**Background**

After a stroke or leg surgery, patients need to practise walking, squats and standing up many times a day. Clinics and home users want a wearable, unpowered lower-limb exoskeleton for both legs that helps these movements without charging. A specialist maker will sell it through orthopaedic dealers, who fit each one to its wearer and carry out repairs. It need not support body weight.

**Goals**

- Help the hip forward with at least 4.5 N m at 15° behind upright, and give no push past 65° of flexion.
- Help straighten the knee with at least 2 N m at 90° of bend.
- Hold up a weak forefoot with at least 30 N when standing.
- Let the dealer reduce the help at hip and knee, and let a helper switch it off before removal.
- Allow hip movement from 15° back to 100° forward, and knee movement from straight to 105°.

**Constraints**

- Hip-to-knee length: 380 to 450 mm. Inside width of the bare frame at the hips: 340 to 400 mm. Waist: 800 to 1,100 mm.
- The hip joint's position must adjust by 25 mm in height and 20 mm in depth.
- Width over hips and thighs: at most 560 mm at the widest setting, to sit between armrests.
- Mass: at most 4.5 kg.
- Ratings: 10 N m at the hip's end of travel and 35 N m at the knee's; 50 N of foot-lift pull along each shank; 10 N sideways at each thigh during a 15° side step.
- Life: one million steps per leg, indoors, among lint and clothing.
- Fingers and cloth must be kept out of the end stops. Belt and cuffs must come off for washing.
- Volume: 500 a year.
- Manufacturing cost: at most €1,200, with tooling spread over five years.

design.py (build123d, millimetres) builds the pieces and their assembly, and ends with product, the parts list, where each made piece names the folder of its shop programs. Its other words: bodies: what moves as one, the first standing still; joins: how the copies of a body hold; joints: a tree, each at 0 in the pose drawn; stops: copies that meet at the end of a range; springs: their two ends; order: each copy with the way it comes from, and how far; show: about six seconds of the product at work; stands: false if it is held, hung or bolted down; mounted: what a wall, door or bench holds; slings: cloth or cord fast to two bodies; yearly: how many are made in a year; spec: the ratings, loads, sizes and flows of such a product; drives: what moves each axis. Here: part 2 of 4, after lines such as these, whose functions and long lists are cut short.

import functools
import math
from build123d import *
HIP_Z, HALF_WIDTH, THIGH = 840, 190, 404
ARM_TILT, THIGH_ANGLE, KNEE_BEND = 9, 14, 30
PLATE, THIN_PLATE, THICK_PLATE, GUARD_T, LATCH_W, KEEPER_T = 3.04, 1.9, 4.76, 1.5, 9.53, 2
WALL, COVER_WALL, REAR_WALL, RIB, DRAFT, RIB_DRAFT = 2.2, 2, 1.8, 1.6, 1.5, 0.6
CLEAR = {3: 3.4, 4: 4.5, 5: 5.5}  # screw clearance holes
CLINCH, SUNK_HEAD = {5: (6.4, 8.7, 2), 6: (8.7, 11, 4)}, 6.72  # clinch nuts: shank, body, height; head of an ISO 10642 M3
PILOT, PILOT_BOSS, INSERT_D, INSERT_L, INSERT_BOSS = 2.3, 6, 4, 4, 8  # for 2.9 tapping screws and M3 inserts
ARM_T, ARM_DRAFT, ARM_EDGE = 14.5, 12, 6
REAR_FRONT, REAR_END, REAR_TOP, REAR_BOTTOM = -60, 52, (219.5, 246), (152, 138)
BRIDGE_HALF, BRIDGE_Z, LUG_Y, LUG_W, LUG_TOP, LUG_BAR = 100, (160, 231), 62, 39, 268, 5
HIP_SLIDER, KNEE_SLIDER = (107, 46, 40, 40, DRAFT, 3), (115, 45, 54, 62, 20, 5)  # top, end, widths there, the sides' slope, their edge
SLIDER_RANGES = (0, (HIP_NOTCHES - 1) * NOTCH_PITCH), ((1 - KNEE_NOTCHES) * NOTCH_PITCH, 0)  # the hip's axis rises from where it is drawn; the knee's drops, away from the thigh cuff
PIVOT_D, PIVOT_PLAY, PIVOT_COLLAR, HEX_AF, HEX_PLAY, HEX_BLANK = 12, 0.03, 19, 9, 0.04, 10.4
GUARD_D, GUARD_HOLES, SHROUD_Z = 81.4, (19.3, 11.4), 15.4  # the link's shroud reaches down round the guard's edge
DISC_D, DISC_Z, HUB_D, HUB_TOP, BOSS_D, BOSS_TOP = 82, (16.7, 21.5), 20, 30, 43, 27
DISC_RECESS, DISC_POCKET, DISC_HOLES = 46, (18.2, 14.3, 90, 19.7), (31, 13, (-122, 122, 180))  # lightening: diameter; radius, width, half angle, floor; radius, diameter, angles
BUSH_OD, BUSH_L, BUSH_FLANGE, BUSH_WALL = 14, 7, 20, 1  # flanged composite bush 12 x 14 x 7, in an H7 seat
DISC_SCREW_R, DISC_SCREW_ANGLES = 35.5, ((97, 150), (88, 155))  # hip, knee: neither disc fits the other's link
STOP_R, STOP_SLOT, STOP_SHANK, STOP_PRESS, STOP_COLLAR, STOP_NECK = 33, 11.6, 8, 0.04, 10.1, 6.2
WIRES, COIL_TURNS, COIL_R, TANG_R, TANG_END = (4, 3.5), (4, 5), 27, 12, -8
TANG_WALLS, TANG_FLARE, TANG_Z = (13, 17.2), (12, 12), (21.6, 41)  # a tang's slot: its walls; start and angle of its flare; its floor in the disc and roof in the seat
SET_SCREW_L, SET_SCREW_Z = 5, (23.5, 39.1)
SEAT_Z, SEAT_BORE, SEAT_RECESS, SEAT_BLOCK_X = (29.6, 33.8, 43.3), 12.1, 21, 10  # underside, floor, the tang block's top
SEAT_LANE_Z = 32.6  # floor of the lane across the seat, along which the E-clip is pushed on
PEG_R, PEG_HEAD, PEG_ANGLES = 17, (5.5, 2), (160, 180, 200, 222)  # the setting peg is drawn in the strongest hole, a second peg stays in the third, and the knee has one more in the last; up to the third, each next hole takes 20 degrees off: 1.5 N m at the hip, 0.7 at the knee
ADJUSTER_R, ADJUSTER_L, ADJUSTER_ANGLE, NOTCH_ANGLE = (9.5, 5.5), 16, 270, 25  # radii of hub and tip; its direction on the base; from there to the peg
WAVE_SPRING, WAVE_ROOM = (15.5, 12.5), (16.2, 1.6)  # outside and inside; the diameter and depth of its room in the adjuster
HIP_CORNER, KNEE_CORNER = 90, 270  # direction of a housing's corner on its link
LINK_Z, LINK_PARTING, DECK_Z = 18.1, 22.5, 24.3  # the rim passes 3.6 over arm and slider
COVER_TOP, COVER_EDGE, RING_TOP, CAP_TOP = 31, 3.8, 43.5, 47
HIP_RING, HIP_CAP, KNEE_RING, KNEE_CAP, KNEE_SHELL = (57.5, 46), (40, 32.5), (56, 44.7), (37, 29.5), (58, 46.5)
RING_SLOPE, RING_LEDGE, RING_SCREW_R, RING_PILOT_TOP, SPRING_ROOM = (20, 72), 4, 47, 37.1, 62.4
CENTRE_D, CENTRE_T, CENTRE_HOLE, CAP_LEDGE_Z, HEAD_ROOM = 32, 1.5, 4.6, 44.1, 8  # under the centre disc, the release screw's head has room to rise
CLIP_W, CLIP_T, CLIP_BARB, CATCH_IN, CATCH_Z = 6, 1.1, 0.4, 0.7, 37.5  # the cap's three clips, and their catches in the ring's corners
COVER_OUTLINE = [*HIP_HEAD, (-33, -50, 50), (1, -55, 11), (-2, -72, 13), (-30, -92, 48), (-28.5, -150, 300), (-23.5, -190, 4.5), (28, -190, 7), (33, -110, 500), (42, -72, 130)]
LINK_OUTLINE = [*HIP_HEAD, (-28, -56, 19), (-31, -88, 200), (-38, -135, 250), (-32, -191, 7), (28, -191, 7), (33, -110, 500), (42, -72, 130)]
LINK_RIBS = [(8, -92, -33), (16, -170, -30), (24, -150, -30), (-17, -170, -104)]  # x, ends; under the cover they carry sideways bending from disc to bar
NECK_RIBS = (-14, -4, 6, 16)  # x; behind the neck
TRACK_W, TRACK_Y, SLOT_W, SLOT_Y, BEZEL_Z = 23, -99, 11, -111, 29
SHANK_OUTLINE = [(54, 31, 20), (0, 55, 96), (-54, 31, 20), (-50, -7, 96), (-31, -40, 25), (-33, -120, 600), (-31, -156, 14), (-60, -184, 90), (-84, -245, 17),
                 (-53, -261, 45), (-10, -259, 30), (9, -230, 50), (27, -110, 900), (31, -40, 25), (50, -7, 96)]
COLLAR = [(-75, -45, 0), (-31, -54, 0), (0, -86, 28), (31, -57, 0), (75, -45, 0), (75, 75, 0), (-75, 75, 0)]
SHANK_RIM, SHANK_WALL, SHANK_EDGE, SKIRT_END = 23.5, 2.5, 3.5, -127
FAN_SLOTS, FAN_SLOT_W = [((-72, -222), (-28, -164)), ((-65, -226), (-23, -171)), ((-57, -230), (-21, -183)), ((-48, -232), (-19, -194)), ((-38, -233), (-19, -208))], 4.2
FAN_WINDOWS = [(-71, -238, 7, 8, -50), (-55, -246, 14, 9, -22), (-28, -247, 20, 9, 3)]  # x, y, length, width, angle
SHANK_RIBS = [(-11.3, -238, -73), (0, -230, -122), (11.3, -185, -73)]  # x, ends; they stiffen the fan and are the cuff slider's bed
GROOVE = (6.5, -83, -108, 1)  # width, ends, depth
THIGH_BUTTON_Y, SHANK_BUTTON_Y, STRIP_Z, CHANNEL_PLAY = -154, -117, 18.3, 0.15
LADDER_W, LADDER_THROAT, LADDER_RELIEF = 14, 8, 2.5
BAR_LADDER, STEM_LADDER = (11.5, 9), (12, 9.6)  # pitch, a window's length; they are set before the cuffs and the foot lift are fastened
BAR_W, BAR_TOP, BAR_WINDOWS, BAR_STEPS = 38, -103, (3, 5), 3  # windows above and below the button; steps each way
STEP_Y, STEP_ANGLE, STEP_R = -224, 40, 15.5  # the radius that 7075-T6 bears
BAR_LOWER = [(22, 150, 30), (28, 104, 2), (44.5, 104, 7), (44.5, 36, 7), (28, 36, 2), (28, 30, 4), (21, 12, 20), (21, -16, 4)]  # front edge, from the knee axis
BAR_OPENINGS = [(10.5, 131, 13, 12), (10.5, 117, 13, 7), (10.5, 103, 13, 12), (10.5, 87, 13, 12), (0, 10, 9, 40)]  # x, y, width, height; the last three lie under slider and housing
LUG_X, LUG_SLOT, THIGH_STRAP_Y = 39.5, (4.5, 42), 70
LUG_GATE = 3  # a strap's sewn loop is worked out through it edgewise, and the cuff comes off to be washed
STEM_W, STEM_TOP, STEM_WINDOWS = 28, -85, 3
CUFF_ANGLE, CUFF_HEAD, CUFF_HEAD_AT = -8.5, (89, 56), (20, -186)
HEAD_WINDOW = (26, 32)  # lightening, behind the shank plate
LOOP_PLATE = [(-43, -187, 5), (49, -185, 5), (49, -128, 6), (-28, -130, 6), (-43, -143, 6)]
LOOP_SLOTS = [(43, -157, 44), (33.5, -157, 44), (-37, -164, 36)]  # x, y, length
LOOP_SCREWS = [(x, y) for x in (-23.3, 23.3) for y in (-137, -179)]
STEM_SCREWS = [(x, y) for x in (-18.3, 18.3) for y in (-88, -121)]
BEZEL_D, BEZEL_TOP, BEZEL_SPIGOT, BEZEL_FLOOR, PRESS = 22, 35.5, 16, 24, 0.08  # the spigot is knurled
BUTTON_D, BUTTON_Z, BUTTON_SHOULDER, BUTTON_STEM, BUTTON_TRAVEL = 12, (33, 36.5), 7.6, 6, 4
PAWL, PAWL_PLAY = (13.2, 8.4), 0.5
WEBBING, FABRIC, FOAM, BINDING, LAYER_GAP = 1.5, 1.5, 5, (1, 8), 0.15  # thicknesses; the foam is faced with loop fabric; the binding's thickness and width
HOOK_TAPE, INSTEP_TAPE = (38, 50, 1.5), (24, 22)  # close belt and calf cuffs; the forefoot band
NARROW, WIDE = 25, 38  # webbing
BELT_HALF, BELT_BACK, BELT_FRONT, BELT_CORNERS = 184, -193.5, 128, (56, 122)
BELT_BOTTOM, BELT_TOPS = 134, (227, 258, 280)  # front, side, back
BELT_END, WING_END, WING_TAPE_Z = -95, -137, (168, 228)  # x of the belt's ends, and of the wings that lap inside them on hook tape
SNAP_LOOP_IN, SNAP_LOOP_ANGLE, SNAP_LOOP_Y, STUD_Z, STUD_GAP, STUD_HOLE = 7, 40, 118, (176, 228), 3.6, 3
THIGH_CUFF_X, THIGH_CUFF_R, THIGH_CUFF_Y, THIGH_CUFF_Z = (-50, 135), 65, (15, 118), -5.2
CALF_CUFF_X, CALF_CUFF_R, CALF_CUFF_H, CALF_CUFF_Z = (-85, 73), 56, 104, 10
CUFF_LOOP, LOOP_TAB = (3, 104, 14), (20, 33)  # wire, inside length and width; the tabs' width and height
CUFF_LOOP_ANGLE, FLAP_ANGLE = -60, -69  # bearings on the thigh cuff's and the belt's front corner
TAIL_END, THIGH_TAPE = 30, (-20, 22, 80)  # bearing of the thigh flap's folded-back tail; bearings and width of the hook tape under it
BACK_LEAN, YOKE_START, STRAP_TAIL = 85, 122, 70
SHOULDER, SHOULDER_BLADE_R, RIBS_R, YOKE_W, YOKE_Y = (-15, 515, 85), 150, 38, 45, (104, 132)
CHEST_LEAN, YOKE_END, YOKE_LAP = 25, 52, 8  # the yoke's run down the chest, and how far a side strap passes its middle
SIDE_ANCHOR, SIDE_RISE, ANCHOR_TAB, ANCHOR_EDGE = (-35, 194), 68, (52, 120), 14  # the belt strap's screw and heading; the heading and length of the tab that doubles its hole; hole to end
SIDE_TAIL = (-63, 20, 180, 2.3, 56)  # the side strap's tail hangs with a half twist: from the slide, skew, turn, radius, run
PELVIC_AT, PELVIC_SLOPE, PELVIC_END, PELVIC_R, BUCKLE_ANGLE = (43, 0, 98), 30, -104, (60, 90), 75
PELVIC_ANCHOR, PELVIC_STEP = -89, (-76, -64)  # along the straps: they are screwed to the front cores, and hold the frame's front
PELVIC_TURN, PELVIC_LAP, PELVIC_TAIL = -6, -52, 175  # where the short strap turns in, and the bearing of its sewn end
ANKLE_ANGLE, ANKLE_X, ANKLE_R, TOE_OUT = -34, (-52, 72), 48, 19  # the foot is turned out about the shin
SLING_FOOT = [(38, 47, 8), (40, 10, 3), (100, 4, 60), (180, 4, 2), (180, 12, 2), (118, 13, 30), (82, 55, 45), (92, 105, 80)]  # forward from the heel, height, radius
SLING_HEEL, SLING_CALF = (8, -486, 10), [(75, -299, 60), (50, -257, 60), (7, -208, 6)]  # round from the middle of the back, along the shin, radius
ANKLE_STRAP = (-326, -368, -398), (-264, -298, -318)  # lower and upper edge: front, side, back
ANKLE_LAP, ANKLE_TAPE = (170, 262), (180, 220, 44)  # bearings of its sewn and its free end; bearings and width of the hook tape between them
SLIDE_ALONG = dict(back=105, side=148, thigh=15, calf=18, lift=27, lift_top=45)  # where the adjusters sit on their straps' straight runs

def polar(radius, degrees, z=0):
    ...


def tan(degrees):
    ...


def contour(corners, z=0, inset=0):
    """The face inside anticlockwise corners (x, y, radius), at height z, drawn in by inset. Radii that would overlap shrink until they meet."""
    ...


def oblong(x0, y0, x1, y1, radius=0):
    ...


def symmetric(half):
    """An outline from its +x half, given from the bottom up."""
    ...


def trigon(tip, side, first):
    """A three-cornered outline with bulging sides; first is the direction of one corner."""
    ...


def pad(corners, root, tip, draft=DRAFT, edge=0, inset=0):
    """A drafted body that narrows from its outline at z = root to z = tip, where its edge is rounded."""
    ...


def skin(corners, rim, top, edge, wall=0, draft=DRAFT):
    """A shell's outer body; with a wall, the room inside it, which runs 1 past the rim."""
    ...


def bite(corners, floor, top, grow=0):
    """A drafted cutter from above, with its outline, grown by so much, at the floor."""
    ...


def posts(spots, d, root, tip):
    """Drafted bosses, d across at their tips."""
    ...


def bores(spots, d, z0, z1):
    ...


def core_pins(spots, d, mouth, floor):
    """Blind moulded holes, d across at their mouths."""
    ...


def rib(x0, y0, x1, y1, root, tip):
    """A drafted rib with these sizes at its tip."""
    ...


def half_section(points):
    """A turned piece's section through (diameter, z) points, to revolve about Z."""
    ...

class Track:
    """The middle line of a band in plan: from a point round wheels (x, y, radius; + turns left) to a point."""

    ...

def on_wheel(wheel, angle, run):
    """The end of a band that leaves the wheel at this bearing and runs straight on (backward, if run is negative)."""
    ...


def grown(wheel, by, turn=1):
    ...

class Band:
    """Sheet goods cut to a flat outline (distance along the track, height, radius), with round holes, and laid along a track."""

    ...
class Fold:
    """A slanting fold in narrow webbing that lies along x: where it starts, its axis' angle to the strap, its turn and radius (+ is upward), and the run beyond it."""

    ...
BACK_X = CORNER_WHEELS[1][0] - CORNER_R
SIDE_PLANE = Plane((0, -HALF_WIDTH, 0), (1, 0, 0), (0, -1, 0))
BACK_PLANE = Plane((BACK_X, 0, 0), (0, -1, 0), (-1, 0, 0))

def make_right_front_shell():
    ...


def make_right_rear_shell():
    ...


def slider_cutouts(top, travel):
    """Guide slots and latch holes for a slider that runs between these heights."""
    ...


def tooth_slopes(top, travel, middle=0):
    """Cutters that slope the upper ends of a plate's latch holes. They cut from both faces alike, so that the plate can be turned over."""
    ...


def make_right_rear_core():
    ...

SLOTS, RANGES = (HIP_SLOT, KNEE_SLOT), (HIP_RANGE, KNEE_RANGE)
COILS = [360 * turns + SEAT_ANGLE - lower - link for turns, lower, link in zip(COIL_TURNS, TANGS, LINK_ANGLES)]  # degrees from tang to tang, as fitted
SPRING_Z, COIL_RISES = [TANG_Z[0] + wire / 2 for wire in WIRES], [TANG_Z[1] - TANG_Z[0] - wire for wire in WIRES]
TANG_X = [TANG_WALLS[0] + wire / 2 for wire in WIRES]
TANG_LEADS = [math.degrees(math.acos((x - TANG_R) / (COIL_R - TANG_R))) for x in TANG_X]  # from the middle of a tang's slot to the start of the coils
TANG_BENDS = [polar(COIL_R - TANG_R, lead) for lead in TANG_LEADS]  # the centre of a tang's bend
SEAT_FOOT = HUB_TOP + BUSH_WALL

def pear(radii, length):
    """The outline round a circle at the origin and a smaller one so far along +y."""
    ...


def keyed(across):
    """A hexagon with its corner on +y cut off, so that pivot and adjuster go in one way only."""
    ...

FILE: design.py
DISC_SECTION = [(DISC_D, DISC_Z[0]), (DISC_D, DISC_Z[1]), (BOSS_D, DISC_Z[1]), (BOSS_D, BOSS_TOP - 0.5), (BOSS_D - 1, BOSS_TOP), (HUB_D, BOSS_TOP), (HUB_D, HUB_TOP)]
DISC_BORE = [(BUSH_OD + 1, HUB_TOP), (BUSH_OD, HUB_TOP - 0.5), (BUSH_OD, DISC_Z[0] + BUSH_WALL + 0.5), (BUSH_OD + 1, DISC_Z[0] + BUSH_WALL), (DISC_RECESS, DISC_Z[0] + BUSH_WALL), (DISC_RECESS, DISC_Z[0])]
DISC_SPOTS = [[polar(DISC_SCREW_R, side * angle) for side in (-1, 1) for angle in angles] for angles in DISC_SCREW_ANGLES]
LIGHTENING_SPOTS = [polar(DISC_HOLES[0], angle) for angle in DISC_HOLES[2]]
TANG_MOUTH = (TANG_WALLS[0] - (BOSS_D / 2 - TANG_FLARE[0]) * tan(TANG_FLARE[1]), BOSS_D / 2)
TANG_FLANK = [TANG_MOUTH, (TANG_WALLS[0], TANG_FLARE[0]), (TANG_WALLS[0], -TANG_FLARE[0]), (TANG_MOUTH[0], -TANG_MOUTH[1])]


def tang_slot(low, high, screw):
    """A cutter for the slot that crosses +x, and for the M3 set screw at this height that clamps the tang against its inner flank."""
    with BuildPart() as slot:
        extrude(contour([(x, y, 0) for x, y in [*TANG_FLANK, (TANG_WALLS[1], -BOSS_D / 2), (TANG_WALLS[1], BOSS_D / 2)]], low), high - low, dir=(0, 0, 1))
        with BuildSketch(Plane.YZ.offset(TANG_WALLS[1])):
            with Locations((0, screw)):
                Circle(3 / 2)
        extrude(amount=BOSS_D / 2 + 0.5 - TANG_WALLS[1])
    return slot.part


def stop_arc(limits):
    """The angle between the centres of the stop slot's ends, which meet the pin's collar at these limits."""
    return limits[1] - limits[0] - math.degrees((STOP_SLOT - STOP_COLLAR) / STOP_R)


def output_disc(j):
    """The hip's (j = 0) or the knee's (1). The stop slot lies about +x."""
    pocket_r, pocket_w, pocket_half, floor = DISC_POCKET
    with BuildPart() as disc:
        revolve(half_section([*DISC_SECTION, *DISC_BORE]), Axis.Z)
        with BuildSketch(Plane.XY.offset(DISC_Z[0])):
            SlotArc(Edge.make_circle(STOP_R, start_angle=-stop_arc(RANGES[j]) / 2, end_angle=stop_arc(RANGES[j]) / 2), STOP_SLOT)
            with Locations(*LIGHTENING_SPOTS):
                Circle(DISC_HOLES[1] / 2)
        extrude(amount=DISC_Z[1] - DISC_Z[0], mode=Mode.SUBTRACT)
        with BuildSketch(Plane.XY.offset(floor)):
            SlotArc(Edge.make_circle(pocket_r, start_angle=-pocket_half, end_angle=pocket_half), pocket_w)
        extrude(amount=BOSS_TOP - floor, mode=Mode.SUBTRACT)
        add(tang_slot(TANG_Z[0], BOSS_TOP, SET_SCREW_Z[0]).rotate(Axis.Z, 180), mode=Mode.SUBTRACT)
        with Locations(*[Plane(spot + Vector(0, 0, DISC_Z[0]), z_dir=(0, 0, -1)) for spot in DISC_SPOTS[j]]):
            CounterSinkHole(CLEAR[3] / 2, SUNK_HEAD / 2, counter_sink_angle=90)
    return disc.part


@functools.cache
def make_hip_disc():
    return output_disc(0)


@functools.cache
def make_knee_disc():
    return output_disc(1)


def upper_end(j, spot):
    """The point of a spring's upper tang that matches this one of the lower."""
    return Vector(spot.X, -spot.Y, COIL_RISES[j]).rotate(Axis.Z, COILS[j])


def torsion_spring(j):
    """Right-handed, with a straight tang across each end; the lower one crosses +x at z = 0."""
    lead, bend, turned = TANG_LEADS[j], TANG_BENDS[j], COILS[j] - 2 * TANG_LEADS[j]
    tang = [Vector(TANG_X[j], TANG_END + (bend.Y - TANG_END) * k / 8) for k in range(8)] + [bend + polar(TANG_R, lead * k / 6) for k in range(6)]
    steps = round(turned / 10)
    coils = [polar(COIL_R, lead + turned * k / steps, COIL_RISES[j] * k / steps) for k in range(steps + 1)]
    upper = [upper_end(j, spot) for spot in reversed(tang)]
    with BuildPart() as spring:
        with BuildLine() as wire:
            Spline(*tang, *coils, *upper)
        with BuildSketch(Plane(wire.line @ 0, z_dir=wire.line % 0)):
            Circle(WIRES[j] / 2)
        sweep(path=wire.line)
    return spring.part


@functools.cache
def make_right_hip_spring():
    return torsion_spring(0)


@functools.cache
def make_right_knee_spring():
    return torsion_spring(1)


SEAT_SECTION = [(BOSS_D - 1, SEAT_Z[0]), (BOSS_D, SEAT_Z[0] + 0.5), (BOSS_D, SEAT_Z[2])]
SEAT_BORES = [(SEAT_RECESS, SEAT_Z[0]), (SEAT_RECESS, SEAT_FOOT), (SEAT_BORE + 0.6, SEAT_FOOT), (SEAT_BORE, SEAT_FOOT + 0.3), (SEAT_BORE, SEAT_Z[2])]
PEG_SPOTS = [polar(PEG_R, angle) for angle in PEG_ANGLES]
SEAT_SPOTS = PEG_SPOTS[:3], PEG_SPOTS, [*PEG_SPOTS[:3], polar(PEG_R, -PEG_ANGLES[3])]  # hip, right knee, left knee: a hole on both sides would let the setting peg overwind the spring


def spring_seat(spots):
    """It holds the upper tang and turns freely on the pivot, until its first peg meets the adjuster. That peg is moved, or taken out, with the cap off
    and the spring slack. The second peg keeps a released adjuster from going down on the wrong side of the first, and the knee's third does so up to full bend."""
    low, floor, top = SEAT_Z
    with BuildPart() as seat:
        revolve(half_section([*SEAT_SECTION, *reversed(SEAT_BORES)]), Axis.Z)
        extrude(contour(oblong(-BOSS_D, -BOSS_D, SEAT_BLOCK_X, BOSS_D), floor), top - floor, dir=(0, 0, 1), mode=Mode.SUBTRACT)
        with BuildSketch(Plane.XY.offset(SEAT_LANE_Z)):
            Rectangle(2 * SEAT_BLOCK_X, 2 * BOSS_D)
        extrude(amount=floor - SEAT_LANE_Z, mode=Mode.SUBTRACT)
        add([tang_slot(low, TANG_Z[1], SET_SCREW_Z[1]), *bores(spots, 3, low, floor)], mode=Mode.SUBTRACT)  # tapped M3
    return seat.part


@functools.cache
def make_hip_seat():
    return spring_seat(SEAT_SPOTS[0])


@functools.cache
def make_right_knee_seat():
    return spring_seat(SEAT_SPOTS[1])


@functools.cache
def make_left_knee_seat():
    return spring_seat(SEAT_SPOTS[2])


def adjuster_flat():
    with BuildSketch() as flat:
        add(contour(pear(ADJUSTER_R, ADJUSTER_L)).rotate(Axis.Z, ADJUSTER_ANGLE - 90))
        for start in (ADJUSTER_ANGLE + NOTCH_ANGLE, ADJUSTER_ANGLE - 2 * NOTCH_ANGLE):  # notches along the path of a right or a left joint's peg
            SlotArc(Edge.make_circle(PEG_R, start_angle=start, end_angle=start + NOTCH_ANGLE), PEG_HEAD[0], mode=Mode.SUBTRACT)
    return flat.sketch


@functools.cache
def make_adjuster():
    """The fixed arm that the seat's peg bears on, and the release. Its screw is backed three turns with a 3 mm key through the cap's centre
    hole; as soon as the spring is slack, the wave spring lifts the arm over the pegs, and the joint swings free. Knees and hips
    are released and engaged seated, the knees with the heel on a stool and bent by less than 12 degrees."""
    with BuildPart() as adjuster:
        extrude(adjuster_flat(), THICK_PLATE)
        extrude(contour(keyed(HEX_AF + HEX_PLAY)), THICK_PLATE, dir=(0, 0, 1), mode=Mode.SUBTRACT)
        add(bores([(0, 0)], WAVE_ROOM[0], 0, WAVE_ROOM[1]), mode=Mode.SUBTRACT)
    return adjuster.part


# ---------------------------------------------------------------- links and housings


def ring_spots(corner):
    return [polar(RING_SCREW_R, corner + 120 * k) for k in range(3)]


def disc_spots(j):
    return [spot.rotate(Axis.Z, SLOTS[j]) for spot in DISC_SPOTS[j]]


def disc_seat(j, corner):
    """On the link being built: the pilot for the output disc, which shrouds the guard, its insert bosses, and the holes for spring and ring screws."""
    add(posts([(0, 0)], DISC_D + 2 * RIB + 0.6, DISC_Z[1] + 0.5, SHROUD_Z))
    add(posts([(0, 0)], DISC_D + 0.2, SHROUD_Z - 1, DISC_Z[1]), mode=Mode.SUBTRACT)
    add(posts(disc_spots(j), INSERT_BOSS, DECK_Z - 0.5, DECK_Z + 3))
    add([*bores(disc_spots(j), INSERT_D, DISC_Z[1], COVER_TOP), *bores([(0, 0)], SPRING_ROOM, DISC_Z[1], DECK_Z), *bores(ring_spots(corner), CLEAR[3], DISC_Z[1], DECK_Z)], mode=Mode.SUBTRACT)


def strip_channel(width, ends, spots, roof):
    """On the link being built: rails and insert bosses on both sides of a ladder strip."""
    half = width / 2 + CHANNEL_PLAY
    add([rib(side * (half - 0.2), ends[0], side * (half + RIB + 0.2), ends[1], roof + 0.5, LINK_Z) for side in (-1, 1)])
    add(posts(spots, INSERT_BOSS, roof + 0.5, LINK_Z))
    add([rib(-half, ends[0] - 10, half, ends[1], LINK_Z - 1, DISC_Z[1]), *core_pins(spots, INSERT_D, LINK_Z, max(roof, LINK_Z + INSERT_L + 0.8))], mode=Mode.SUBTRACT)


def slot_rib(wall=0):
    """The grey strip that shows in the thigh cover's slot."""
    return skin(oblong(0.3 - SLOT_W / 2, LINK_OUTLINE[8][1] + 1.2, SLOT_W / 2 - 0.3, SLOT_Y - 0.3), DISC_Z[1] + 0.5, BEZEL_Z - 1.5, 0, wall)


BAR_END_STOP = BAR_TOP + BAR_STEPS * BAR_LADDER[0] + 0.5


@functools.cache
def make_right_thigh_link():
    with BuildPart() as link:
        add([pad(LINK_OUTLINE, LINK_PARTING, DECK_Z, edge=1), pad(LINK_OUTLINE, LINK_PARTING, LINK_Z), slot_rib()])
        add([pad(LINK_OUTLINE, LINK_Z - 1, DISC_Z[1], inset=WALL), slot_rib(COVER_WALL)], mode=Mode.SUBTRACT)
        add([rib(x - 0.7, low, x + 0.7, high, DECK_Z - 0.5, COVER_TOP - COVER_WALL - 0.2) for x, low, high in LINK_RIBS])
        add([rib(x - 0.7, BAR_END_STOP + 1, x + 0.7, -DISC_D / 3, DISC_Z[1] + 0.5, LINK_Z) for x in NECK_RIBS])
        disc_seat(0, HIP_CORNER)
        add(rib(-BAR_W / 2 - 1, BAR_END_STOP - 0.2, BAR_W / 2 + 1, BAR_END_STOP + RIB + 0.4, DISC_Z[1] + 0.5, LINK_Z))  # the bar's upper stop
        strip_channel(BAR_W, (LINK_OUTLINE[8][1] + 1.5, BAR_END_STOP), LOOP_SCREWS, DISC_Z[1])
        add(posts([(0, THIGH_BUTTON_Y)], BEZEL_SPIGOT + 2 * WALL, DISC_Z[1], BEZEL_Z - COVER_WALL - 0.2))
        add(bores([(0, THIGH_BUTTON_Y)], BEZEL_SPIGOT, LINK_Z, BEZEL_Z), mode=Mode.SUBTRACT)
    return link.part


@functools.cache
def cover_body(wall=0):
    with BuildPart() as body:
        add(skin(COVER_OUTLINE, DECK_Z, COVER_TOP, COVER_EDGE, wall))
        add(bite(oblong(-TRACK_W / 2, -220, TRACK_W / 2, TRACK_Y, TRACK_W / 2 - 0.5), BEZEL_Z - wall, COVER_TOP + 1, wall), mode=Mode.SUBTRACT)  # the button's track
    return body.part


def housing_holes(corner):
    """In a cover's top: room for the spring and the ring's bosses."""
    return [*bores([(0, 0)], SPRING_ROOM + 3, DECK_Z, COVER_TOP), *bores(ring_spots(corner), PILOT_BOSS + 0.6, DECK_Z, COVER_TOP)]


@functools.cache
def make_right_thigh_cover():
    with BuildPart() as cover:
        add(cover_body())
        add([cover_body(COVER_WALL), *housing_holes(HIP_CORNER)], mode=Mode.SUBTRACT)
        add([bite(oblong(-SLOT_W / 2, -220, SLOT_W / 2, SLOT_Y), DECK_Z - 1, COVER_TOP), *bores([(0, THIGH_BUTTON_Y)], BEZEL_SPIGOT + 0.6, DECK_Z, COVER_TOP)], mode=Mode.SUBTRACT)
    return cover.part


def knee_body(wall=0):
    return skin(trigon(*KNEE_SHELL, KNEE_CORNER), DECK_Z, COVER_TOP, 1.5, wall)


@functools.cache
def make_knee_shell():
    with BuildPart() as shell:
        add(knee_body())
        add([knee_body(COVER_WALL), *housing_holes(KNEE_CORNER)], mode=Mode.SUBTRACT)
    return shell.part


@functools.cache
def shank_body(wall=0):
    with BuildPart() as body:
        add(pad(SHANK_OUTLINE, LINK_Z - 1 if wall else SHANK_RIM, BEZEL_Z - wall, edge=SHANK_EDGE - wall, inset=wall))
        add(bite(COLLAR, DECK_Z - wall * (DECK_Z - DISC_Z[1]) / SHANK_WALL, BEZEL_Z + 1, wall), mode=Mode.SUBTRACT)  # the knee shell's seat
    return body.part


@functools.cache
def make_right_shank_plate():
    ceiling = BEZEL_Z - SHANK_WALL
    with BuildPart() as plate:
        add([shank_body(), pad(SHANK_OUTLINE, SHANK_RIM, LINK_Z) & pad(oblong(-90, SKIRT_END, 90, 90), SHANK_RIM, LINK_Z - 1)])
        add(shank_body(SHANK_WALL), mode=Mode.SUBTRACT)
        disc_seat(1, KNEE_CORNER)
        add([rib(x - RIB / 2, low, x + RIB / 2, high, ceiling + 0.5, DISC_Z[1]) & shank_body(1) for x, low, high in SHANK_RIBS])
        add(posts([(0, SHANK_BUTTON_Y)], BEZEL_SPIGOT + 2 * WALL + 1.6, ceiling + 0.5, DISC_Z[1]))
        strip_channel(STEM_W, (SKIRT_END + 1, COLLAR[2][1] + 7), STEM_SCREWS, ceiling)
        add(bores([(0, SHANK_BUTTON_Y)], BEZEL_SPIGOT, LINK_Z, BEZEL_Z), mode=Mode.SUBTRACT)
        add(bite(oblong(-GROOVE[0] / 2, GROOVE[2], GROOVE[0] / 2, GROOVE[1]), BEZEL_Z - GROOVE[3], BEZEL_Z + 1), mode=Mode.SUBTRACT)
        with BuildSketch(Plane.XY.offset(SHANK_RIM)):  # the fan
            for a, b in FAN_SLOTS:
                SlotCenterPoint((Vector(a) + Vector(b)) / 2, b, FAN_SLOT_W)
            for x, y, length, width, angle in FAN_WINDOWS:
                with Locations((x, y)):
                    RectangleRounded(length, width, 2, rotation=angle)
        extrude(amount=BEZEL_Z, mode=Mode.SUBTRACT)
    return plate.part


@functools.cache
def ring_body(outer, inner, corner, wall=0):
    """The ring rises in an arc from its outer outline to the cap's."""
    sections, (first, last) = [], (polar(1, a) for a in RING_SLOPE)
    for k in range(5):
        normal = polar(1, RING_SLOPE[0] + (RING_SLOPE[1] - RING_SLOPE[0]) * k / 4)
        across, up = (first.X - normal.X) / (first.X - last.X), (normal.Y - first.Y) / (last.Y - first.Y)
        sizes = [a + (b + 0.4 - a) * across for a, b in zip(outer, inner)]
        sections.append(contour(trigon(*sizes, corner), COVER_TOP + (RING_TOP - COVER_TOP) * up - wall * normal.Y, wall * normal.X))
    with BuildPart() as body:
        loft(sections)
    return body.part


def catches(sizes, corner):
    """Frames on the faces of the ring's three catches, with x outward."""
    return [Rot(0, 0, corner + 120 * k) * Pos(sizes[0] - RING_LEDGE - CATCH_IN, 0) for k in range(3)]


def ring(outer, inner, corner):
    with BuildPart() as part:
        add(ring_body(outer, inner, corner))
        add(ring_body(outer, inner, corner, COVER_WALL).cut(*posts(ring_spots(corner), PILOT_BOSS + 0.1, RING_TOP, DECK_Z)), mode=Mode.SUBTRACT)
        add(posts(ring_spots(corner), PILOT_BOSS, COVER_TOP, DECK_Z))
        add(core_pins(ring_spots(corner), PILOT, DECK_Z, RING_PILOT_TOP + outer[0] - KNEE_RING[0]), mode=Mode.SUBTRACT)
        extrude(contour(trigon(*inner, corner), RING_TOP, RING_LEDGE), -COVER_WALL - 1, mode=Mode.SUBTRACT)
        with Locations(*catches(inner, corner)):
            add(rib(0, -CLIP_W / 2 - 1, RIB, CLIP_W / 2 + 1, RING_TOP - COVER_WALL / 2 + 0.1, CATCH_Z))
    return part.part


@functools.cache
def make_hip_ring():
    return ring(HIP_RING, HIP_CAP, HIP_CORNER)


@functools.cache
def make_knee_ring():
    return ring(KNEE_RING, KNEE_CAP, KNEE_CORNER)


def cap_body(sizes, corner, wall=0):
    return skin(trigon(*sizes, corner), RING_TOP, CAP_TOP, 3, wall, 15)


CLIP_CREST = CATCH_Z - CLIP_BARB - 0.15


def clip():
    """One of the cap's clips, in the frame of its catch. Both ramps let go: it bends 1.5 percent, and the three hold about 30 N."""
    root, tip = CAP_TOP - COVER_WALL + 0.5, CLIP_CREST - 1.6
    side = [(-2 * CLIP_T, tip), (-0.4, tip), (CLIP_BARB, CLIP_CREST - 0.15), (CLIP_BARB, CLIP_CREST + 0.15), (-0.1, CATCH_Z + 0.1), (-0.1, RING_TOP), (CLIP_BARB + 0.1, RING_TOP),
            (CLIP_BARB + 0.2, root), (-2 * CLIP_T, root)]
    with BuildPart() as part:
        with BuildSketch(Plane.XZ):
            Polygon(*side, align=None)
        extrude(amount=CLIP_W, both=True)
        add(rib(-0.05 - CLIP_T, -CLIP_W / 2, CLIP_T, CLIP_W / 2, root, tip), mode=Mode.INTERSECT)
        with BuildSketch():  # its flanks fall away, so that a slide draws off it 30 degrees askew
            Polygon(*[(x, side * (CLIP_W / 2 - 0.2 - x * tan(35))) for x, side in ((-3, -1), (1, -1), (1, 1), (-3, 1))], align=None)
        extrude(amount=root, mode=Mode.INTERSECT)
    return part.part


def cap(sizes, corner):
    """A hook in its centre hole pulls it off, and lays the spring's seat and its peg open."""
    ceiling, outline = CAP_TOP - COVER_WALL, trigon(*sizes, corner)
    gaps = [place * rib(-6, -CLIP_W / 2 - 2, 3, CLIP_W / 2 + 2, CATCH_Z, CAP_TOP) for place in catches(sizes, corner)]
    lip = pad(outline, ceiling + 0.5, RING_TOP - 1.4, inset=RING_LEDGE + 0.1).cut(pad(outline, RING_TOP - 2, CAP_TOP, inset=RING_LEDGE + 1.4), *gaps)
    with BuildPart() as part:
        add(cap_body(sizes, corner))
        add(cap_body(sizes, corner, COVER_WALL), mode=Mode.SUBTRACT)
        add([*lip.solids(), *posts([(0, 0)], CENTRE_D + 3.4, ceiling + 0.5, CAP_LEDGE_Z)])  # the lip locates it in the ring
        with Locations(*catches(sizes, corner)):
            add(clip())
        add([*bores([(0, 0)], CENTRE_D + 0.8, CAP_TOP - CENTRE_T, CAP_TOP), *bores([(0, 0)], HEAD_ROOM, CAP_LEDGE_Z, CAP_TOP)], mode=Mode.SUBTRACT)
    return part.part


@functools.cache
def make_hip_cap():
    return cap(HIP_CAP, HIP_CORNER)


@functools.cache
def make_knee_cap():
    return cap(KNEE_CAP, KNEE_CORNER)


def centre_disc_flat():
    with BuildSketch() as flat:
        Circle(CENTRE_D / 2)
        Circle(CENTRE_HOLE / 2, mode=Mode.SUBTRACT)
    return flat.sketch


@functools.cache
def make_centre_disc():
    with BuildPart() as disc:
        extrude(centre_disc_flat(), CENTRE_T / 2, both=True)
    return disc.part


# ---------------------------------------------------------------- ladder strips and buttons

STEP_BEND = (STEP_R + PLATE / 2) * tan(STEP_ANGLE / 2)
STEP_END = STEP_Y - 2 * STEP_BEND - STRIP_Z / tan(STEP_ANGLE)
BAR_STEP = Track((BAR_TOP + 5, STRIP_Z + PLATE / 2), (STEP_Y, STRIP_Z - STEP_R, STEP_R + PLATE / 2), (STEP_END, PLATE + STEP_R, -STEP_R - PLATE / 2), (BAR_LOWER[-1][1] - THIGH, PLATE / 2))


def ladder(button, above, below, pitch, window):
    """Windows for the pawl, joined by throats that only the button's stem passes."""
    with BuildSketch() as slot:
        with Locations(*[(0, button + k * pitch) for k in range(-below, above + 1)]):
            RectangleRounded(LADDER_W, window, 0.5)
        with Locations((0, button + (above - below) * pitch / 2)):
            Rectangle(LADDER_THROAT, (above + below) * pitch)
    return slot.sketch


def lug_cutouts():
    """The slots of a pair of strap lugs, and the gates in their bars."""
    with BuildSketch() as cutouts:
        with GridLocations(2 * LUG_X - LUG_SLOT[0], 0, 2, 1):
            RectangleRounded(*LUG_SLOT, 1)
        with GridLocations(2 * LUG_X + LUG_BAR, 0, 2, 1):
            Rectangle(LUG_BAR + 2, LUG_GATE)
    return cutouts.sketch


def bar_flat(longer=0):
    """The thigh bar seen from outside; as a blank it is longer by what the step takes."""
    knee = -THIGH - longer
    with BuildSketch() as flat:
        add(contour(symmetric([*[(x, y + knee, r) for x, y, r in reversed(BAR_LOWER)], (BAR_W / 2, STEP_Y, 30), (BAR_W / 2, BAR_TOP, 3)])))
        add(ladder(THIGH_BUTTON_Y, *BAR_WINDOWS, *BAR_LADDER), mode=Mode.SUBTRACT)
        with Locations(*[(side * LADDER_W / 2, THIGH_BUTTON_Y - BAR_WINDOWS[1] * BAR_LADDER[0] - BAR_LADDER[1] / 2) for side in (-1, 1)]):
            Circle(LADDER_RELIEF / 2, mode=Mode.SUBTRACT)
        with Locations((0, knee)):
            add(slider_cutouts(KNEE_SLIDER[0], SLIDER_RANGES[1]), mode=Mode.SUBTRACT)
            for x, y, width, height in BAR_OPENINGS:
                with Locations((-x, y), (x, y)):
                    RectangleRounded(width, height, 1.5, mode=Mode.SUBTRACT)
            with Locations((0, THIGH_STRAP_Y)):
                add(lug_cutouts(), mode=Mode.SUBTRACT)
    return flat.sketch


@functools.cache
def make_thigh_bar():
    with BuildPart() as bar:
        extrude(Plane.YZ * BAR_STEP.section(PLATE), 50, both=True)
        extrude(bar_flat(), 30, both=True, mode=Mode.INTERSECT)
        add(tooth_slopes(KNEE_SLIDER[0] - THIGH, SLIDER_RANGES[1], PLATE / 2), mode=Mode.SUBTRACT)
    return bar.part


def cuff_slider_flat():
    with BuildSketch() as flat:
        add(contour(oblong(-STEM_W / 2, CUFF_HEAD_AT[1] + 20, STEM_W / 2, STEM_TOP, 3)))
        with Locations(Rot(0, 0, CUFF_ANGLE) * Pos(CUFF_HEAD_AT)):
            RectangleRounded(*CUFF_HEAD, 6)
            RectangleRounded(*HEAD_WINDOW, 6, mode=Mode.SUBTRACT)
            add(lug_cutouts(), mode=Mode.SUBTRACT)
            with GridLocations(2 * LUG_X - 31, 0, 2, 1):
                RectangleRounded(*LUG_SLOT, 2, mode=Mode.SUBTRACT)
        add(ladder(SHANK_BUTTON_Y, 0, STEM_WINDOWS - 1, *STEM_LADDER), mode=Mode.SUBTRACT)
    return flat.sketch


@functools.cache
def make_cuff_slider():
    with BuildPart() as part:
        extrude(cuff_slider_flat(), PLATE / 2, both=True)
    return part.part


def closing_plate_flat(outline, screws, button, slots=()):
    with BuildSketch() as flat:
        add(contour(outline))
        with Locations(*screws):
            Circle(CLEAR[3] / 2, mode=Mode.SUBTRACT)
        with Locations((0, button)):  # guides the pawl while it is pushed out of the ladder
            RectangleRounded(PAWL[0] + 2 * PAWL_PLAY, PAWL[1] + 2 * PAWL_PLAY, 0.5, mode=Mode.SUBTRACT)
        for x, y, length in slots:
            with Locations((x, y)):
                SlotOverall(length, 4, rotation=90, mode=Mode.SUBTRACT)
    return flat.sketch


def loop_plate_flat():
    return closing_plate_flat(LOOP_PLATE, LOOP_SCREWS, THIGH_BUTTON_Y, LOOP_SLOTS)


def stem_keeper_flat():
    (x0, y1), (x1, y0) = STEM_SCREWS[0], STEM_SCREWS[-1]
    return closing_plate_flat(oblong(x0 - 5, y0 - 5, x1 + 5, y1 + 5, 4), STEM_SCREWS, SHANK_BUTTON_Y)


@functools.cache
def make_loop_plate():
    with BuildPart() as plate:
        extrude(loop_plate_flat(), THIN_PLATE / 2, both=True)
    return plate.part


@functools.cache
def make_stem_keeper():
    with BuildPart() as plate:
        extrude(stem_keeper_flat(), THIN_PLATE / 2, both=True)
    return plate.part


PAWL_TOP = STRIP_Z + PLATE + 0.2
BEZEL_SECTION = [(BEZEL_SPIGOT - 0.6, PAWL_TOP), (BEZEL_SPIGOT + PRESS, PAWL_TOP + 0.7), (BEZEL_SPIGOT + PRESS, BEZEL_Z), (BEZEL_D, BEZEL_Z), (BEZEL_D, BEZEL_TOP - 2), (BEZEL_D - 4, BEZEL_TOP)]
BEZEL_BORES = (BUTTON_D + 0.3, BUTTON_STEM + 0.2)
BUTTON_STOP = BEZEL_FLOOR + BUTTON_TRAVEL
BUTTON_SECTION = [(BUTTON_STEM, PAWL_TOP), (BUTTON_STEM, BUTTON_STOP), (BUTTON_SHOULDER, BUTTON_STOP), (BUTTON_SHOULDER, BUTTON_Z[0]), (BUTTON_D, BUTTON_Z[0]), (BUTTON_D, BUTTON_Z[1] - 0.6), (BUTTON_D - 1.2, BUTTON_Z[1])]
BUTTON_TAP = (2.5, 8.5, 6.5)  # M3: drill, its depth, the thread's depth


@functools.cache
def make_bezel():
    with BuildPart() as bezel:
        revolve(half_section([*BEZEL_SECTION, (BEZEL_BORES[0], BEZEL_TOP), (BEZEL_BORES[0], BEZEL_FLOOR), (BEZEL_BORES[1], BEZEL_FLOOR), (BEZEL_BORES[1], PAWL_TOP)]), Axis.Z)
    return bezel.part


@functools.cache
def make_button():
    drill, deep, tapped = BUTTON_TAP
    hole = [(0, deep + drill / 2 / tan(59)), (drill, deep), (drill, tapped), (3, tapped), (3, 0)]
    with BuildPart() as button:
        revolve(half_section([*BUTTON_SECTION, (0, BUTTON_Z[1]), *[(d, PAWL_TOP + z) for d, z in hole]]), Axis.Z)
    return button.part


def pawl_outline():
    return contour(oblong(-PAWL[0] / 2, -PAWL[1] / 2, PAWL[0] / 2, PAWL[1] / 2, 0.8))


@functools.cache
def make_pawl():
    with BuildPart() as pawl:
        extrude(pawl_outline(), PLATE)
        with Locations(Plane(z_dir=(0, 0, -1), origin=(0, 0, 0))):
            CounterSinkHole(CLEAR[3] / 2, SUNK_HEAD / 2, counter_sink_angle=90)
    return pawl.part

def left_hand(make):
    with BuildPart() as part:
        add(make())
        mirror(about=Plane.YZ, mode=Mode.REPLACE)
    return part.part


def make_left_front_shell():
    return left_hand(make_right_front_shell)


def make_left_rear_shell():
    return left_hand(make_right_rear_shell)


def make_left_rear_core():
    return left_hand(make_right_rear_core)


def make_left_thigh_link():
    return left_hand(make_right_thigh_link)


def make_left_thigh_cover():
    return left_hand(make_right_thigh_cover)


def make_left_shank_plate():
    return left_hand(make_right_shank_plate)


def make_left_hip_spring():
    return left_hand(make_right_hip_spring)


def make_left_knee_spring():
    return left_hand(make_right_knee_spring)



WAIST = Pos(0, 0, HIP_Z) * Rot(0, -ARM_TILT, 0)
ARM = WAIST * Location(SIDE_PLANE)
BACK = WAIST * Location(BACK_PLANE)
THIGH_LINK = ARM * Rot(0, 0, THIGH_ANGLE - ARM_TILT)
BAR = THIGH_LINK * Pos(0, -THIGH)
SHANK = BAR * Rot(0, 0, -KNEE_BEND)
PLAN = Rot(-90, 0, 0)  # from a link's frame to a band's: z up the limb, y inward
THIGH_CUFF = BAR * Pos(0, sum(THIGH_CUFF_Y) / 2) * PLAN
CALF_CUFF = SHANK * Rot(0, 0, CUFF_ANGLE) * Pos(0, CUFF_HEAD_AT[1]) * PLAN
OVERLAP = FOAM + HOOK_TAPE[2]  # from a flap to the layer under it
THIGH_HALF, CALF_HALF = THIGH_CUFF_R + OVERLAP / 2, CALF_CUFF_R + OVERLAP / 2
ANKLE = BAR * Pos(0, 0, CALF_CUFF_Z - CALF_HALF) * Rot(0, 0, ANKLE_ANGLE - THIGH_ANGLE) * PLAN * Pos(ANKLE_X[0] + ANKLE_R, 0) * Rot(0, 0, -TOE_OUT)
SHIN = Plane(ANKLE)
FOOT_AHEAD, SLING_LEAN = SHIN.y_dir.cross(Vector(0, 0, 1)), math.asin(-SHIN.y_dir.Z)
FOOT = Location(Plane(SHIN.origin - SHIN.z_dir * (SHIN.origin.Z / SHIN.z_dir.Z), Vector(0, 0, 1).cross(FOOT_AHEAD), FOOT_AHEAD))  # from the heel: x inward, y up, z to the toes
LIFT = Location(Plane((0, SHIN.origin.Y, 0), (0, 1, 0), (1, 0, 0)))  # under the hip: x inward, y up, z forward
PELVIC = WAIST * Pos(PELVIC_AT) * Rot(0, PELVIC_SLOPE, 0)


# ---------------------------------------------------------------- belt and harness

# The belt is the back part, which hangs on the frame. Two wings are set on hook tape inside its ends, as far round the back as the
# waist asks, and close on each other in front: it draws tight on waists from 750 to 1200
WING_HALF, BELT_SIDE_TOP = BELT_HALF - OVERLAP, BELT_TOPS[1] + 4
FLAP_WHEEL = (BELT_FRONT - BELT_CORNERS[1] - OVERLAP, BELT_CORNERS[1] - WING_HALF, BELT_CORNERS[1] + OVERLAP - FOAM / 2)
FLAP_WHEELS = [FLAP_WHEEL, (FLAP_WHEEL[0], WING_HALF - FOAM / 2 - FLAP_WHEEL[2], FLAP_WHEEL[2])]


def belt_band():
    corners = [(BELT_BACK + BELT_CORNERS[0], side * (BELT_HALF - BELT_CORNERS[0]), BELT_CORNERS[0] - FOAM / 2) for side in (1, -1)]
    track = Track((BELT_END, BELT_HALF - FOAM / 2), *corners, (BELT_END, FOAM / 2 - BELT_HALF))
    end = track.length / 2
    return Band(track, FOAM, mirrored_outline(end, [(end, BELT_BOTTOM, 4), (end, BELT_SIDE_TOP, 4), (track.middle(3) + 15 - end, BELT_TOPS[2], 50)]))


def left_belt_wing_band():
    track, (front, side, _) = Track(on_wheel(FLAP_WHEEL, FLAP_ANGLE, -10), *FLAP_WHEELS, (WING_END, WING_HALF - FOAM / 2)), BELT_TOPS
    hip, end = track.legs[4][0], track.length
    return Band(track, FOAM, [(0, BELT_BOTTOM, 16), (end, BELT_BOTTOM, 8), (end, BELT_SIDE_TOP, 8), (hip + 40, side, 50), (hip, front, 50), (0, front, 16)])


def right_belt_wing_band():
    under = grown(FLAP_WHEEL, -OVERLAP)
    track, (front, side, _) = Track((WING_END, FOAM / 2 - WING_HALF), under, on_wheel(under, 0, 85)), BELT_TOPS
    hip, end = track.legs[1][0], track.length
    return Band(track, FOAM, [(0, BELT_BOTTOM, 8), (end, BELT_BOTTOM, 16), (end, front, 16), (hip + 50, front, 50), (hip, side, 50), (0, BELT_SIDE_TOP, 8)])


def belt_binding_band():
    wheels = [grown(w, (FOAM + BINDING[0]) / 2) for w in FLAP_WHEELS]
    track, low, high, w = Track(on_wheel(wheels[0], FLAP_ANGLE, -10), *wheels, on_wheel(wheels[1], 85, 8)), BELT_BOTTOM, BELT_TOPS[0], BINDING[1]
    return Band(track, BINDING[0], [(0, low, 16), (track.length, low, 1), (track.length, low + w, 1), (w, low + w, 8), (w, high - w, 8), (track.length, high - w, 1), (track.length, high, 1), (0, high, 16)])


SNAP_LOOP_OUT = ARM_T + WEBBING / 2


def snap_loop_band():
    """Round the rear arm's section: x outward, y up. Its two ends overlap under press studs."""
    inner, outer, low, high, r = -SNAP_LOOP_IN - WEBBING / 2, SNAP_LOOP_OUT + WEBBING + STUD_GAP, REAR_BOTTOM[1] - WEBBING / 2, REAR_TOP[1] + WEBBING / 2, 7
    first, last = STUD_Z[0] - 14, STUD_Z[1] + 13
    track = Track((SNAP_LOOP_OUT, first), (SNAP_LOOP_OUT - r, high - r, r), (inner + r, high - r, r), (inner + r, low + r, r), (outer - r, low + r, r), (outer, last))
    return Band(track, WEBBING, width=NARROW, holes=[(s, 0, STUD_HOLE) for z in STUD_Z for s in (z - first, track.length - last + z)])


def hairpin(centre, heading, radius, tail):
    """The wheel and end of a strap that arrives on this heading, turns back round a bar (+ to the left) and ends on itself."""
    end = Vector(centre) - polar(tail, heading) + polar(radius - math.copysign(WEBBING + LAYER_GAP, radius), heading - 90)
    return (*tuple(Vector(centre))[:2], radius), tuple(end)[:2]


def doubled(centre, heading, radius, closed, tail):
    """As hairpin, but from the distance closed onward the two layers lie together."""
    way, (bar, end) = math.copysign(1, radius), hairpin(centre, heading, radius, tail)
    ease = Vector(end) + polar(tail - closed, heading) + polar(6 * way, heading + 90)
    return bar, (ease.X, ease.Y, -6 * way), end


TWO_LAYERS = 2 * WEBBING + LAYER_GAP
LUG_TURN = PLATE / 2 + 0.2 + WEBBING / 2
BACK_STRAP_START = Vector(BACK_X + PLATE / 2, LUG_TOP - LUG_BAR)


def on_back(run, forward):
    """A point so far up the wearer's back from the bridge's lug, and so far in front of the back strap."""
    return tuple(BACK_STRAP_START + polar(run, BACK_LEAN) + polar(forward + LUG_TURN, BACK_LEAN - 90))[:2]


def back_strap_band():
    """Down from the yoke, round the bridge's lug and up through its slide; the tail sets the length."""
    turn, (lug, ease, _) = (*on_back(YOKE_START + 35, -6 - WEBBING - LAYER_GAP), 6), doubled(BACK_STRAP_START, BACK_LEAN + 180, -LUG_TURN, 22, YOKE_START)
    return Band(Track(on_back(YOKE_START + 40, 0), lug, (lug[0], LUG_TOP, lug[2]), ease, turn, on_wheel(turn, 115, STRAP_TAIL)), WEBBING, width=NARROW)


def yoke_band():
    inside, shoulder = (FOAM + WEBBING) / 2, grown(SHOULDER, 0, -1)
    track = Track(on_back(YOKE_START, inside), (*on_back(YOKE_START + 45, inside + SHOULDER_BLADE_R), -SHOULDER_BLADE_R), shoulder, on_wheel(shoulder, CHEST_LEAN, YOKE_END))
    stations = [(0, LUG_Y, 10), (track.middle(2), LUG_Y + 8, 200), (track.middle(3), YOKE_Y[0], 200), (track.length, YOKE_Y[1], 14)]
    half = [*[(s, y + YOKE_W / 2, r) for s, y, r in stations], *[(s, y - YOKE_W / 2, r) for s, y, r in reversed(stations[1:])], (YOKE_W, LUG_Y - YOKE_W / 2, 25)]
    return Band(track, FOAM, [*[(s, -y, r) for s, y, r in half], *reversed(half)])


SIDE_SLIDE, SIDE_STRAP_OUT = Vector(SIDE_ANCHOR) + polar(SLIDE_ALONG["side"], SIDE_RISE), WEBBING + 0.9  # the slide's middle bar lies between the two straps
ON_CORE = HALF_WIDTH - WEBBING / 2  # a strap that lies on the front core's inner face
BELT_STRAP_L = SLIDE_ALONG["side"] + 5


def anchored_flat(length):
    """Straight webbing that runs so far along +x from its screw's hole."""
    with BuildSketch() as flat:
        add(contour(oblong(-ANCHOR_EDGE, -NARROW / 2, length, NARROW / 2)))
        Circle(CLEAR[5] / 2, mode=Mode.SUBTRACT)
    return flat.sketch


def side_strap_folds():
    """From the slide: down to the tail, which sets the length, and up round the ribs to the yoke."""
    skew = 90 + CHEST_LEAN - SIDE_RISE
    to_ribs = SHOULDER[2] + (FOAM + WEBBING) / 2 - RIBS_R - (SIDE_SLIDE - Vector(SHOULDER[:2])).dot(polar(1, CHEST_LEAN))
    to_yoke = ON_CORE + SIDE_STRAP_OUT - RIBS_R - YOKE_Y[1] + YOKE_LAP
    return Fold(*SIDE_TAIL), Fold(to_ribs / math.sin(math.radians(skew)), skew, 90, -RIBS_R, to_yoke / math.sin(math.radians(skew)))


PELVIC_WHEEL = (PELVIC_TURN, PELVIC_R[0] - BELT_HALF - WEBBING / 2, PELVIC_R[0])
BUCKLE_TURN, BUCKLE_BAR, BUCKLE_RUN = 2.4 + WEBBING / 2, -37.2, 26  # round the socket's bar; the straight run to it
BUCKLE_AT = Vector(on_wheel(PELVIC_WHEEL, BUCKLE_ANGLE - 90, BUCKLE_RUN - BUCKLE_BAR)) + polar(BUCKLE_TURN, BUCKLE_ANGLE - 90)
WEAVE_R, WEAVE_UNDER = 2.3, -1.2
WEAVE = [(11, WEAVE_UNDER - WEBBING - LAYER_GAP, 1), (11, 2.4, 1), (13, 2.4, 1), (17.5, WEAVE_UNDER, -1)]  # out through the plug's first slot, over its middle bar and back under its end bar


def on_buckle(along, out=0):
    return tuple(BUCKLE_AT + polar(along, BUCKLE_ANGLE) + polar(out, BUCKLE_ANGLE - 90))[:2]


def pelvic_band(side, *wheels):
    """From its screw in the right (side -1) or left front core it steps in, clear of the slider's keeper."""
    step = [(PELVIC_STEP[0], side * (ON_CORE - 6), -side * 6), (PELVIC_STEP[1], side * (BELT_HALF + WEBBING / 2 + 6), side * 6)]
    return Band(Track((PELVIC_END, side * ON_CORE), *step, *wheels), WEBBING, width=WIDE, holes=[(PELVIC_ANCHOR - PELVIC_END, 0, CLEAR[5])])


def short_pelvic_strap_band():
    """Round the socket's bar, and sewn down on its own outer face."""
    (bar, ease, _), over = doubled(on_buckle(BUCKLE_BAR), BUCKLE_ANGLE, -BUCKLE_TURN, 18, BUCKLE_RUN), grown(PELVIC_WHEEL, WEBBING + LAYER_GAP, -1)
    return pelvic_band(-1, PELVIC_WHEEL, bar, ease, over, on_wheel(over, PELVIC_LAP, 3))


def long_pelvic_strap_band():
    """It weaves through the plug, which locks it, and is pulled tight by its tail. It lets out by 150 for the widest, deepest frame and a large belly."""
    near = (*on_buckle(WEAVE[-1][0] + BUCKLE_RUN, WEAVE[0][1] - WEAVE_R - PELVIC_R[0]), PELVIC_R[0])
    far, over = (near[0] + PELVIC_R[0] - PELVIC_R[1], BELT_HALF + WEBBING / 2 - PELVIC_R[1], -PELVIC_R[1]), grown(near, WEBBING + LAYER_GAP)
    run = PELVIC_TAIL - BUCKLE_RUN - over[2] * math.radians(90 - BUCKLE_ANGLE)
    return pelvic_band(1, far, grown(near, 0, -1), *[(*on_buckle(along, out), turn * WEAVE_R) for along, out, turn in WEAVE], over, on_wheel(over, 0, run))


# ---------------------------------------------------------------- cuffs and foot sling

THIGH_WHEELS = [(THIGH_CUFF_X[0] + THIGH_HALF, THIGH_HALF - THIGH_CUFF_Z, THIGH_HALF - FOAM / 2), (THIGH_CUFF_X[1] - OVERLAP - THIGH_CUFF_R, THIGH_CUFF_R - THIGH_CUFF_Z, THIGH_CUFF_R - FOAM / 2)]
CALF_WHEELS = [(CALF_CUFF_X[0] + CALF_HALF, CALF_HALF - CALF_CUFF_Z, CALF_HALF - FOAM / 2), (CALF_CUFF_X[1] - CALF_CUFF_R, CALF_CUFF_R - CALF_CUFF_Z, CALF_CUFF_R - FOAM / 2)]
CUFF_LOOP_R = THIGH_CUFF_R + WEBBING + CUFF_LOOP[0] / 2 - 0.4
THIGH_CUFF_H, BINDING_OUT = THIGH_CUFF_Y[1] - THIGH_CUFF_Y[0], (FOAM + BINDING[0]) / 2
LOOP_BARS, FOLD_R = CUFF_LOOP[0] + CUFF_LOOP[2], 1.5 * FOAM  # from bar to bar; the flap's fold round the front one
LOOP_REAR = polar(CUFF_LOOP_R, CUFF_LOOP_ANGLE) + polar(LOOP_BARS / 2, CUFF_LOOP_ANGLE - 90)  # the rear bar, from the front wheel's centre
FOLD_OUT, FOLD_REACH = THIGH_WHEELS[1][2] + OVERLAP + FOLD_R + 0.2, LOOP_BARS + FOAM - CUFF_LOOP[0] / 2  # the fold's centre, from the wheel's and from the rear bar
FOLD_ANGLE = math.degrees(math.atan2(LOOP_REAR.Y, LOOP_REAR.X) + math.acos((LOOP_REAR.length**2 + FOLD_OUT**2 - FOLD_REACH**2) / (2 * LOOP_REAR.length * FOLD_OUT)))
LOOP_WAY = (polar(FOLD_OUT, FOLD_ANGLE) - LOOP_REAR).normalized()


def thigh_tail(out):
    """From the flap's end back to its fold: it is drawn tight through the closing loop, turned back and pressed on its own outer face."""
    over = grown(THIGH_WHEELS[1], 2 * OVERLAP + out, -1)
    return on_wheel(over, TAIL_END, -5), over, (*tuple(Vector(over[:2]) + polar(FOLD_OUT, FOLD_ANGLE))[:2], -FOLD_R - out)


def thigh_wrap(out, last):
    """From the fold once round the thigh, and on under the flap."""
    rear, front = (grown(w, out) for w in THIGH_WHEELS)
    return grown(front, OVERLAP), rear, front, on_wheel(front, *last)


def tape_band(wheel, first, last, width):
    """Hook tape that lies round a wheel, between two bearings."""
    return Band(Track(on_wheel(wheel, first, -3), wheel, on_wheel(wheel, last, 3)), HOOK_TAPE[2], width=width)


def calf_track(out, last):
    rear, front = (grown(w, out) for w in CALF_WHEELS)
    return Track(on_wheel(rear, 90, rear[0] - front[0]), rear, front, on_wheel(front, *last))


def thigh_cuff_band():
    return Band(Track(*thigh_tail(0), *thigh_wrap(0, (45, 5))), FOAM, width=THIGH_CUFF_H)


def thigh_binding_band():
    wheels = thigh_wrap(BINDING_OUT, (CUFF_LOOP_ANGLE - 17, 6))
    return Band(Track(on_wheel(wheels[0], FOLD_ANGLE + 10, -3), *wheels), BINDING[0], width=BINDING[1])


def tail_binding_band():
    *tail, fold = thigh_tail(BINDING_OUT)
    return Band(Track(*tail, fold, on_wheel(fold, FOLD_ANGLE - 80, 2.5)), BINDING[0], width=BINDING[1])


def thigh_tape_band():  # sewn under the tail, so that it grips wherever the tail lands
    return tape_band(grown(THIGH_WHEELS[1], 1.5 * OVERLAP), *THIGH_TAPE)


def loop_tab_band():
    """Doubled round the closing loop's rear bar."""
    under = grown(THIGH_WHEELS[1], (FOAM + WEBBING) / 2)
    bar = tuple(Vector(under[:2]) + LOOP_REAR)[:2]
    return Band(Track(on_wheel(under, -80, -2), under, (*bar, -(CUFF_LOOP[0] + WEBBING) / 2), on_wheel(grown(under, WEBBING + 0.2), -80, -2)), WEBBING, width=LOOP_TAB[0])


def calf_cuff_band():
    return Band(calf_track(0, (90, 40)), FOAM, width=CALF_CUFF_H)


def calf_binding_band():
    return Band(calf_track(BINDING_OUT, (78, 6)), BINDING[0], width=BINDING[1])


def cuff_strap_band(side, centre, plate, wheel, end):
    """Doubled round a lug's bar (side 1 in front, -1 behind) and led back on the cuff, as far as the bearing end; there it is sewn down, if no slide holds it."""
    under, over = (grown(wheel, FOAM / 2 + WEBBING / 2 + k * (WEBBING + 0.2), side) for k in (0, 1))
    lug, bend = centre + side * LUG_X, 2.3
    return Band(Track(on_wheel(under, end, 3), (*under[:2], -under[2]), (lug + side * 1.7, LUG_TURN + bend - plate, -side * bend), (lug, -plate, side * LUG_TURN),
                      (lug + side * LUG_BAR, -plate, side * LUG_TURN), over, on_wheel(over, end, 3)), WEBBING, width=WIDE)


def front_thigh_strap_band():
    return cuff_strap_band(1, 0, PLATE / 2, THIGH_WHEELS[1], CUFF_LOOP_ANGLE - 13)


def rear_thigh_strap_band():
    return cuff_strap_band(-1, 0, PLATE / 2, THIGH_WHEELS[0], 150)


def front_calf_strap_band():
    return cuff_strap_band(1, CUFF_HEAD_AT[0], STRIP_Z + PLATE / 2, CALF_WHEELS[1], 25)


def rear_calf_strap_band():
    return cuff_strap_band(-1, CUFF_HEAD_AT[0], STRIP_Z + PLATE / 2, CALF_WHEELS[0], -150)


HEEL_WHEEL = (0, 0, ANKLE_R - FABRIC / 2)


def mirrored_outline(middle, half):
    """An outline that is the same on both sides of the distance middle; half runs from the bottom to the top."""
    return [(middle + s, z, r) for s, z, r in symmetric(half)]


def beside_foot(inward, height):
    """A point across the foot, at this height and so far inward of the sling's leaning middle plane."""
    return inward / math.cos(SLING_LEAN) + height * math.tan(SLING_LEAN), height


def heel_sling_band():
    """A tongue up the calf, and two arms that fork round the heel and run level along the sole."""
    radius, track, halves = HEEL_WHEEL[2], Track(on_wheel(HEEL_WHEEL, 90, -190), HEEL_WHEEL, on_wheel(HEEL_WHEEL, -90, 190)), []
    for side in (1, -1):  # outer, inner
        spots = [(SHIN.to_local_coords((FOOT * Pos(*beside_foot(-side * radius, z), ahead)).position), r) for ahead, z, r in SLING_FOOT]
        half = [SLING_HEEL, *[(radius * math.pi / 2 + spot.X, spot.Z, r) for spot, r in spots], *[(s + side * radius * math.radians(TOE_OUT), z, r) for s, z, r in SLING_CALF]]
        halves += [(track.middle(1) + side * s, z, r) for s, z, r in half[::side]]
    return Band(track, FABRIC, halves)


def ankle_strap_band():
    """Only its first end is sewn to the sling. It wraps the ankle, and its pointed end closes on itself with hook tape."""
    back, front = grown(HEEL_WHEEL, FABRIC), (ANKLE_X[1] - ANKLE_X[0] - 2 * ANKLE_R - FABRIC, 0, ANKLE_R + FABRIC / 2)
    over = grown(back, FABRIC + HOOK_TAPE[2])
    track = Track(on_wheel(back, ANKLE_LAP[0], -3), back, front, over, on_wheel(over, ANKLE_LAP[1], 3))
    middle, side, point = track.middle(3), track.middle(3) - track.legs[2][0], 26
    lower, upper = ([(0, rear, 3), (middle - side - 63, rear, 30), (middle - side, flank, 200), (middle - 12, ahead, 40), (middle + 12, ahead, 40), (middle + side, flank, 200),
                     (middle + side + 63, rear, 30), (track.length - point, (rear + flank) / 2, 10)] for ahead, flank, rear in ANKLE_STRAP)
    return Band(track, FABRIC, [*lower, (track.length, (lower[-1][1] + upper[-1][1]) / 2, 8), *reversed(upper)])


def ankle_tape_band():
    return tape_band(grown(HEEL_WHEEL, 1.5 * FABRIC + HOOK_TAPE[2] / 2), *ANKLE_TAPE)
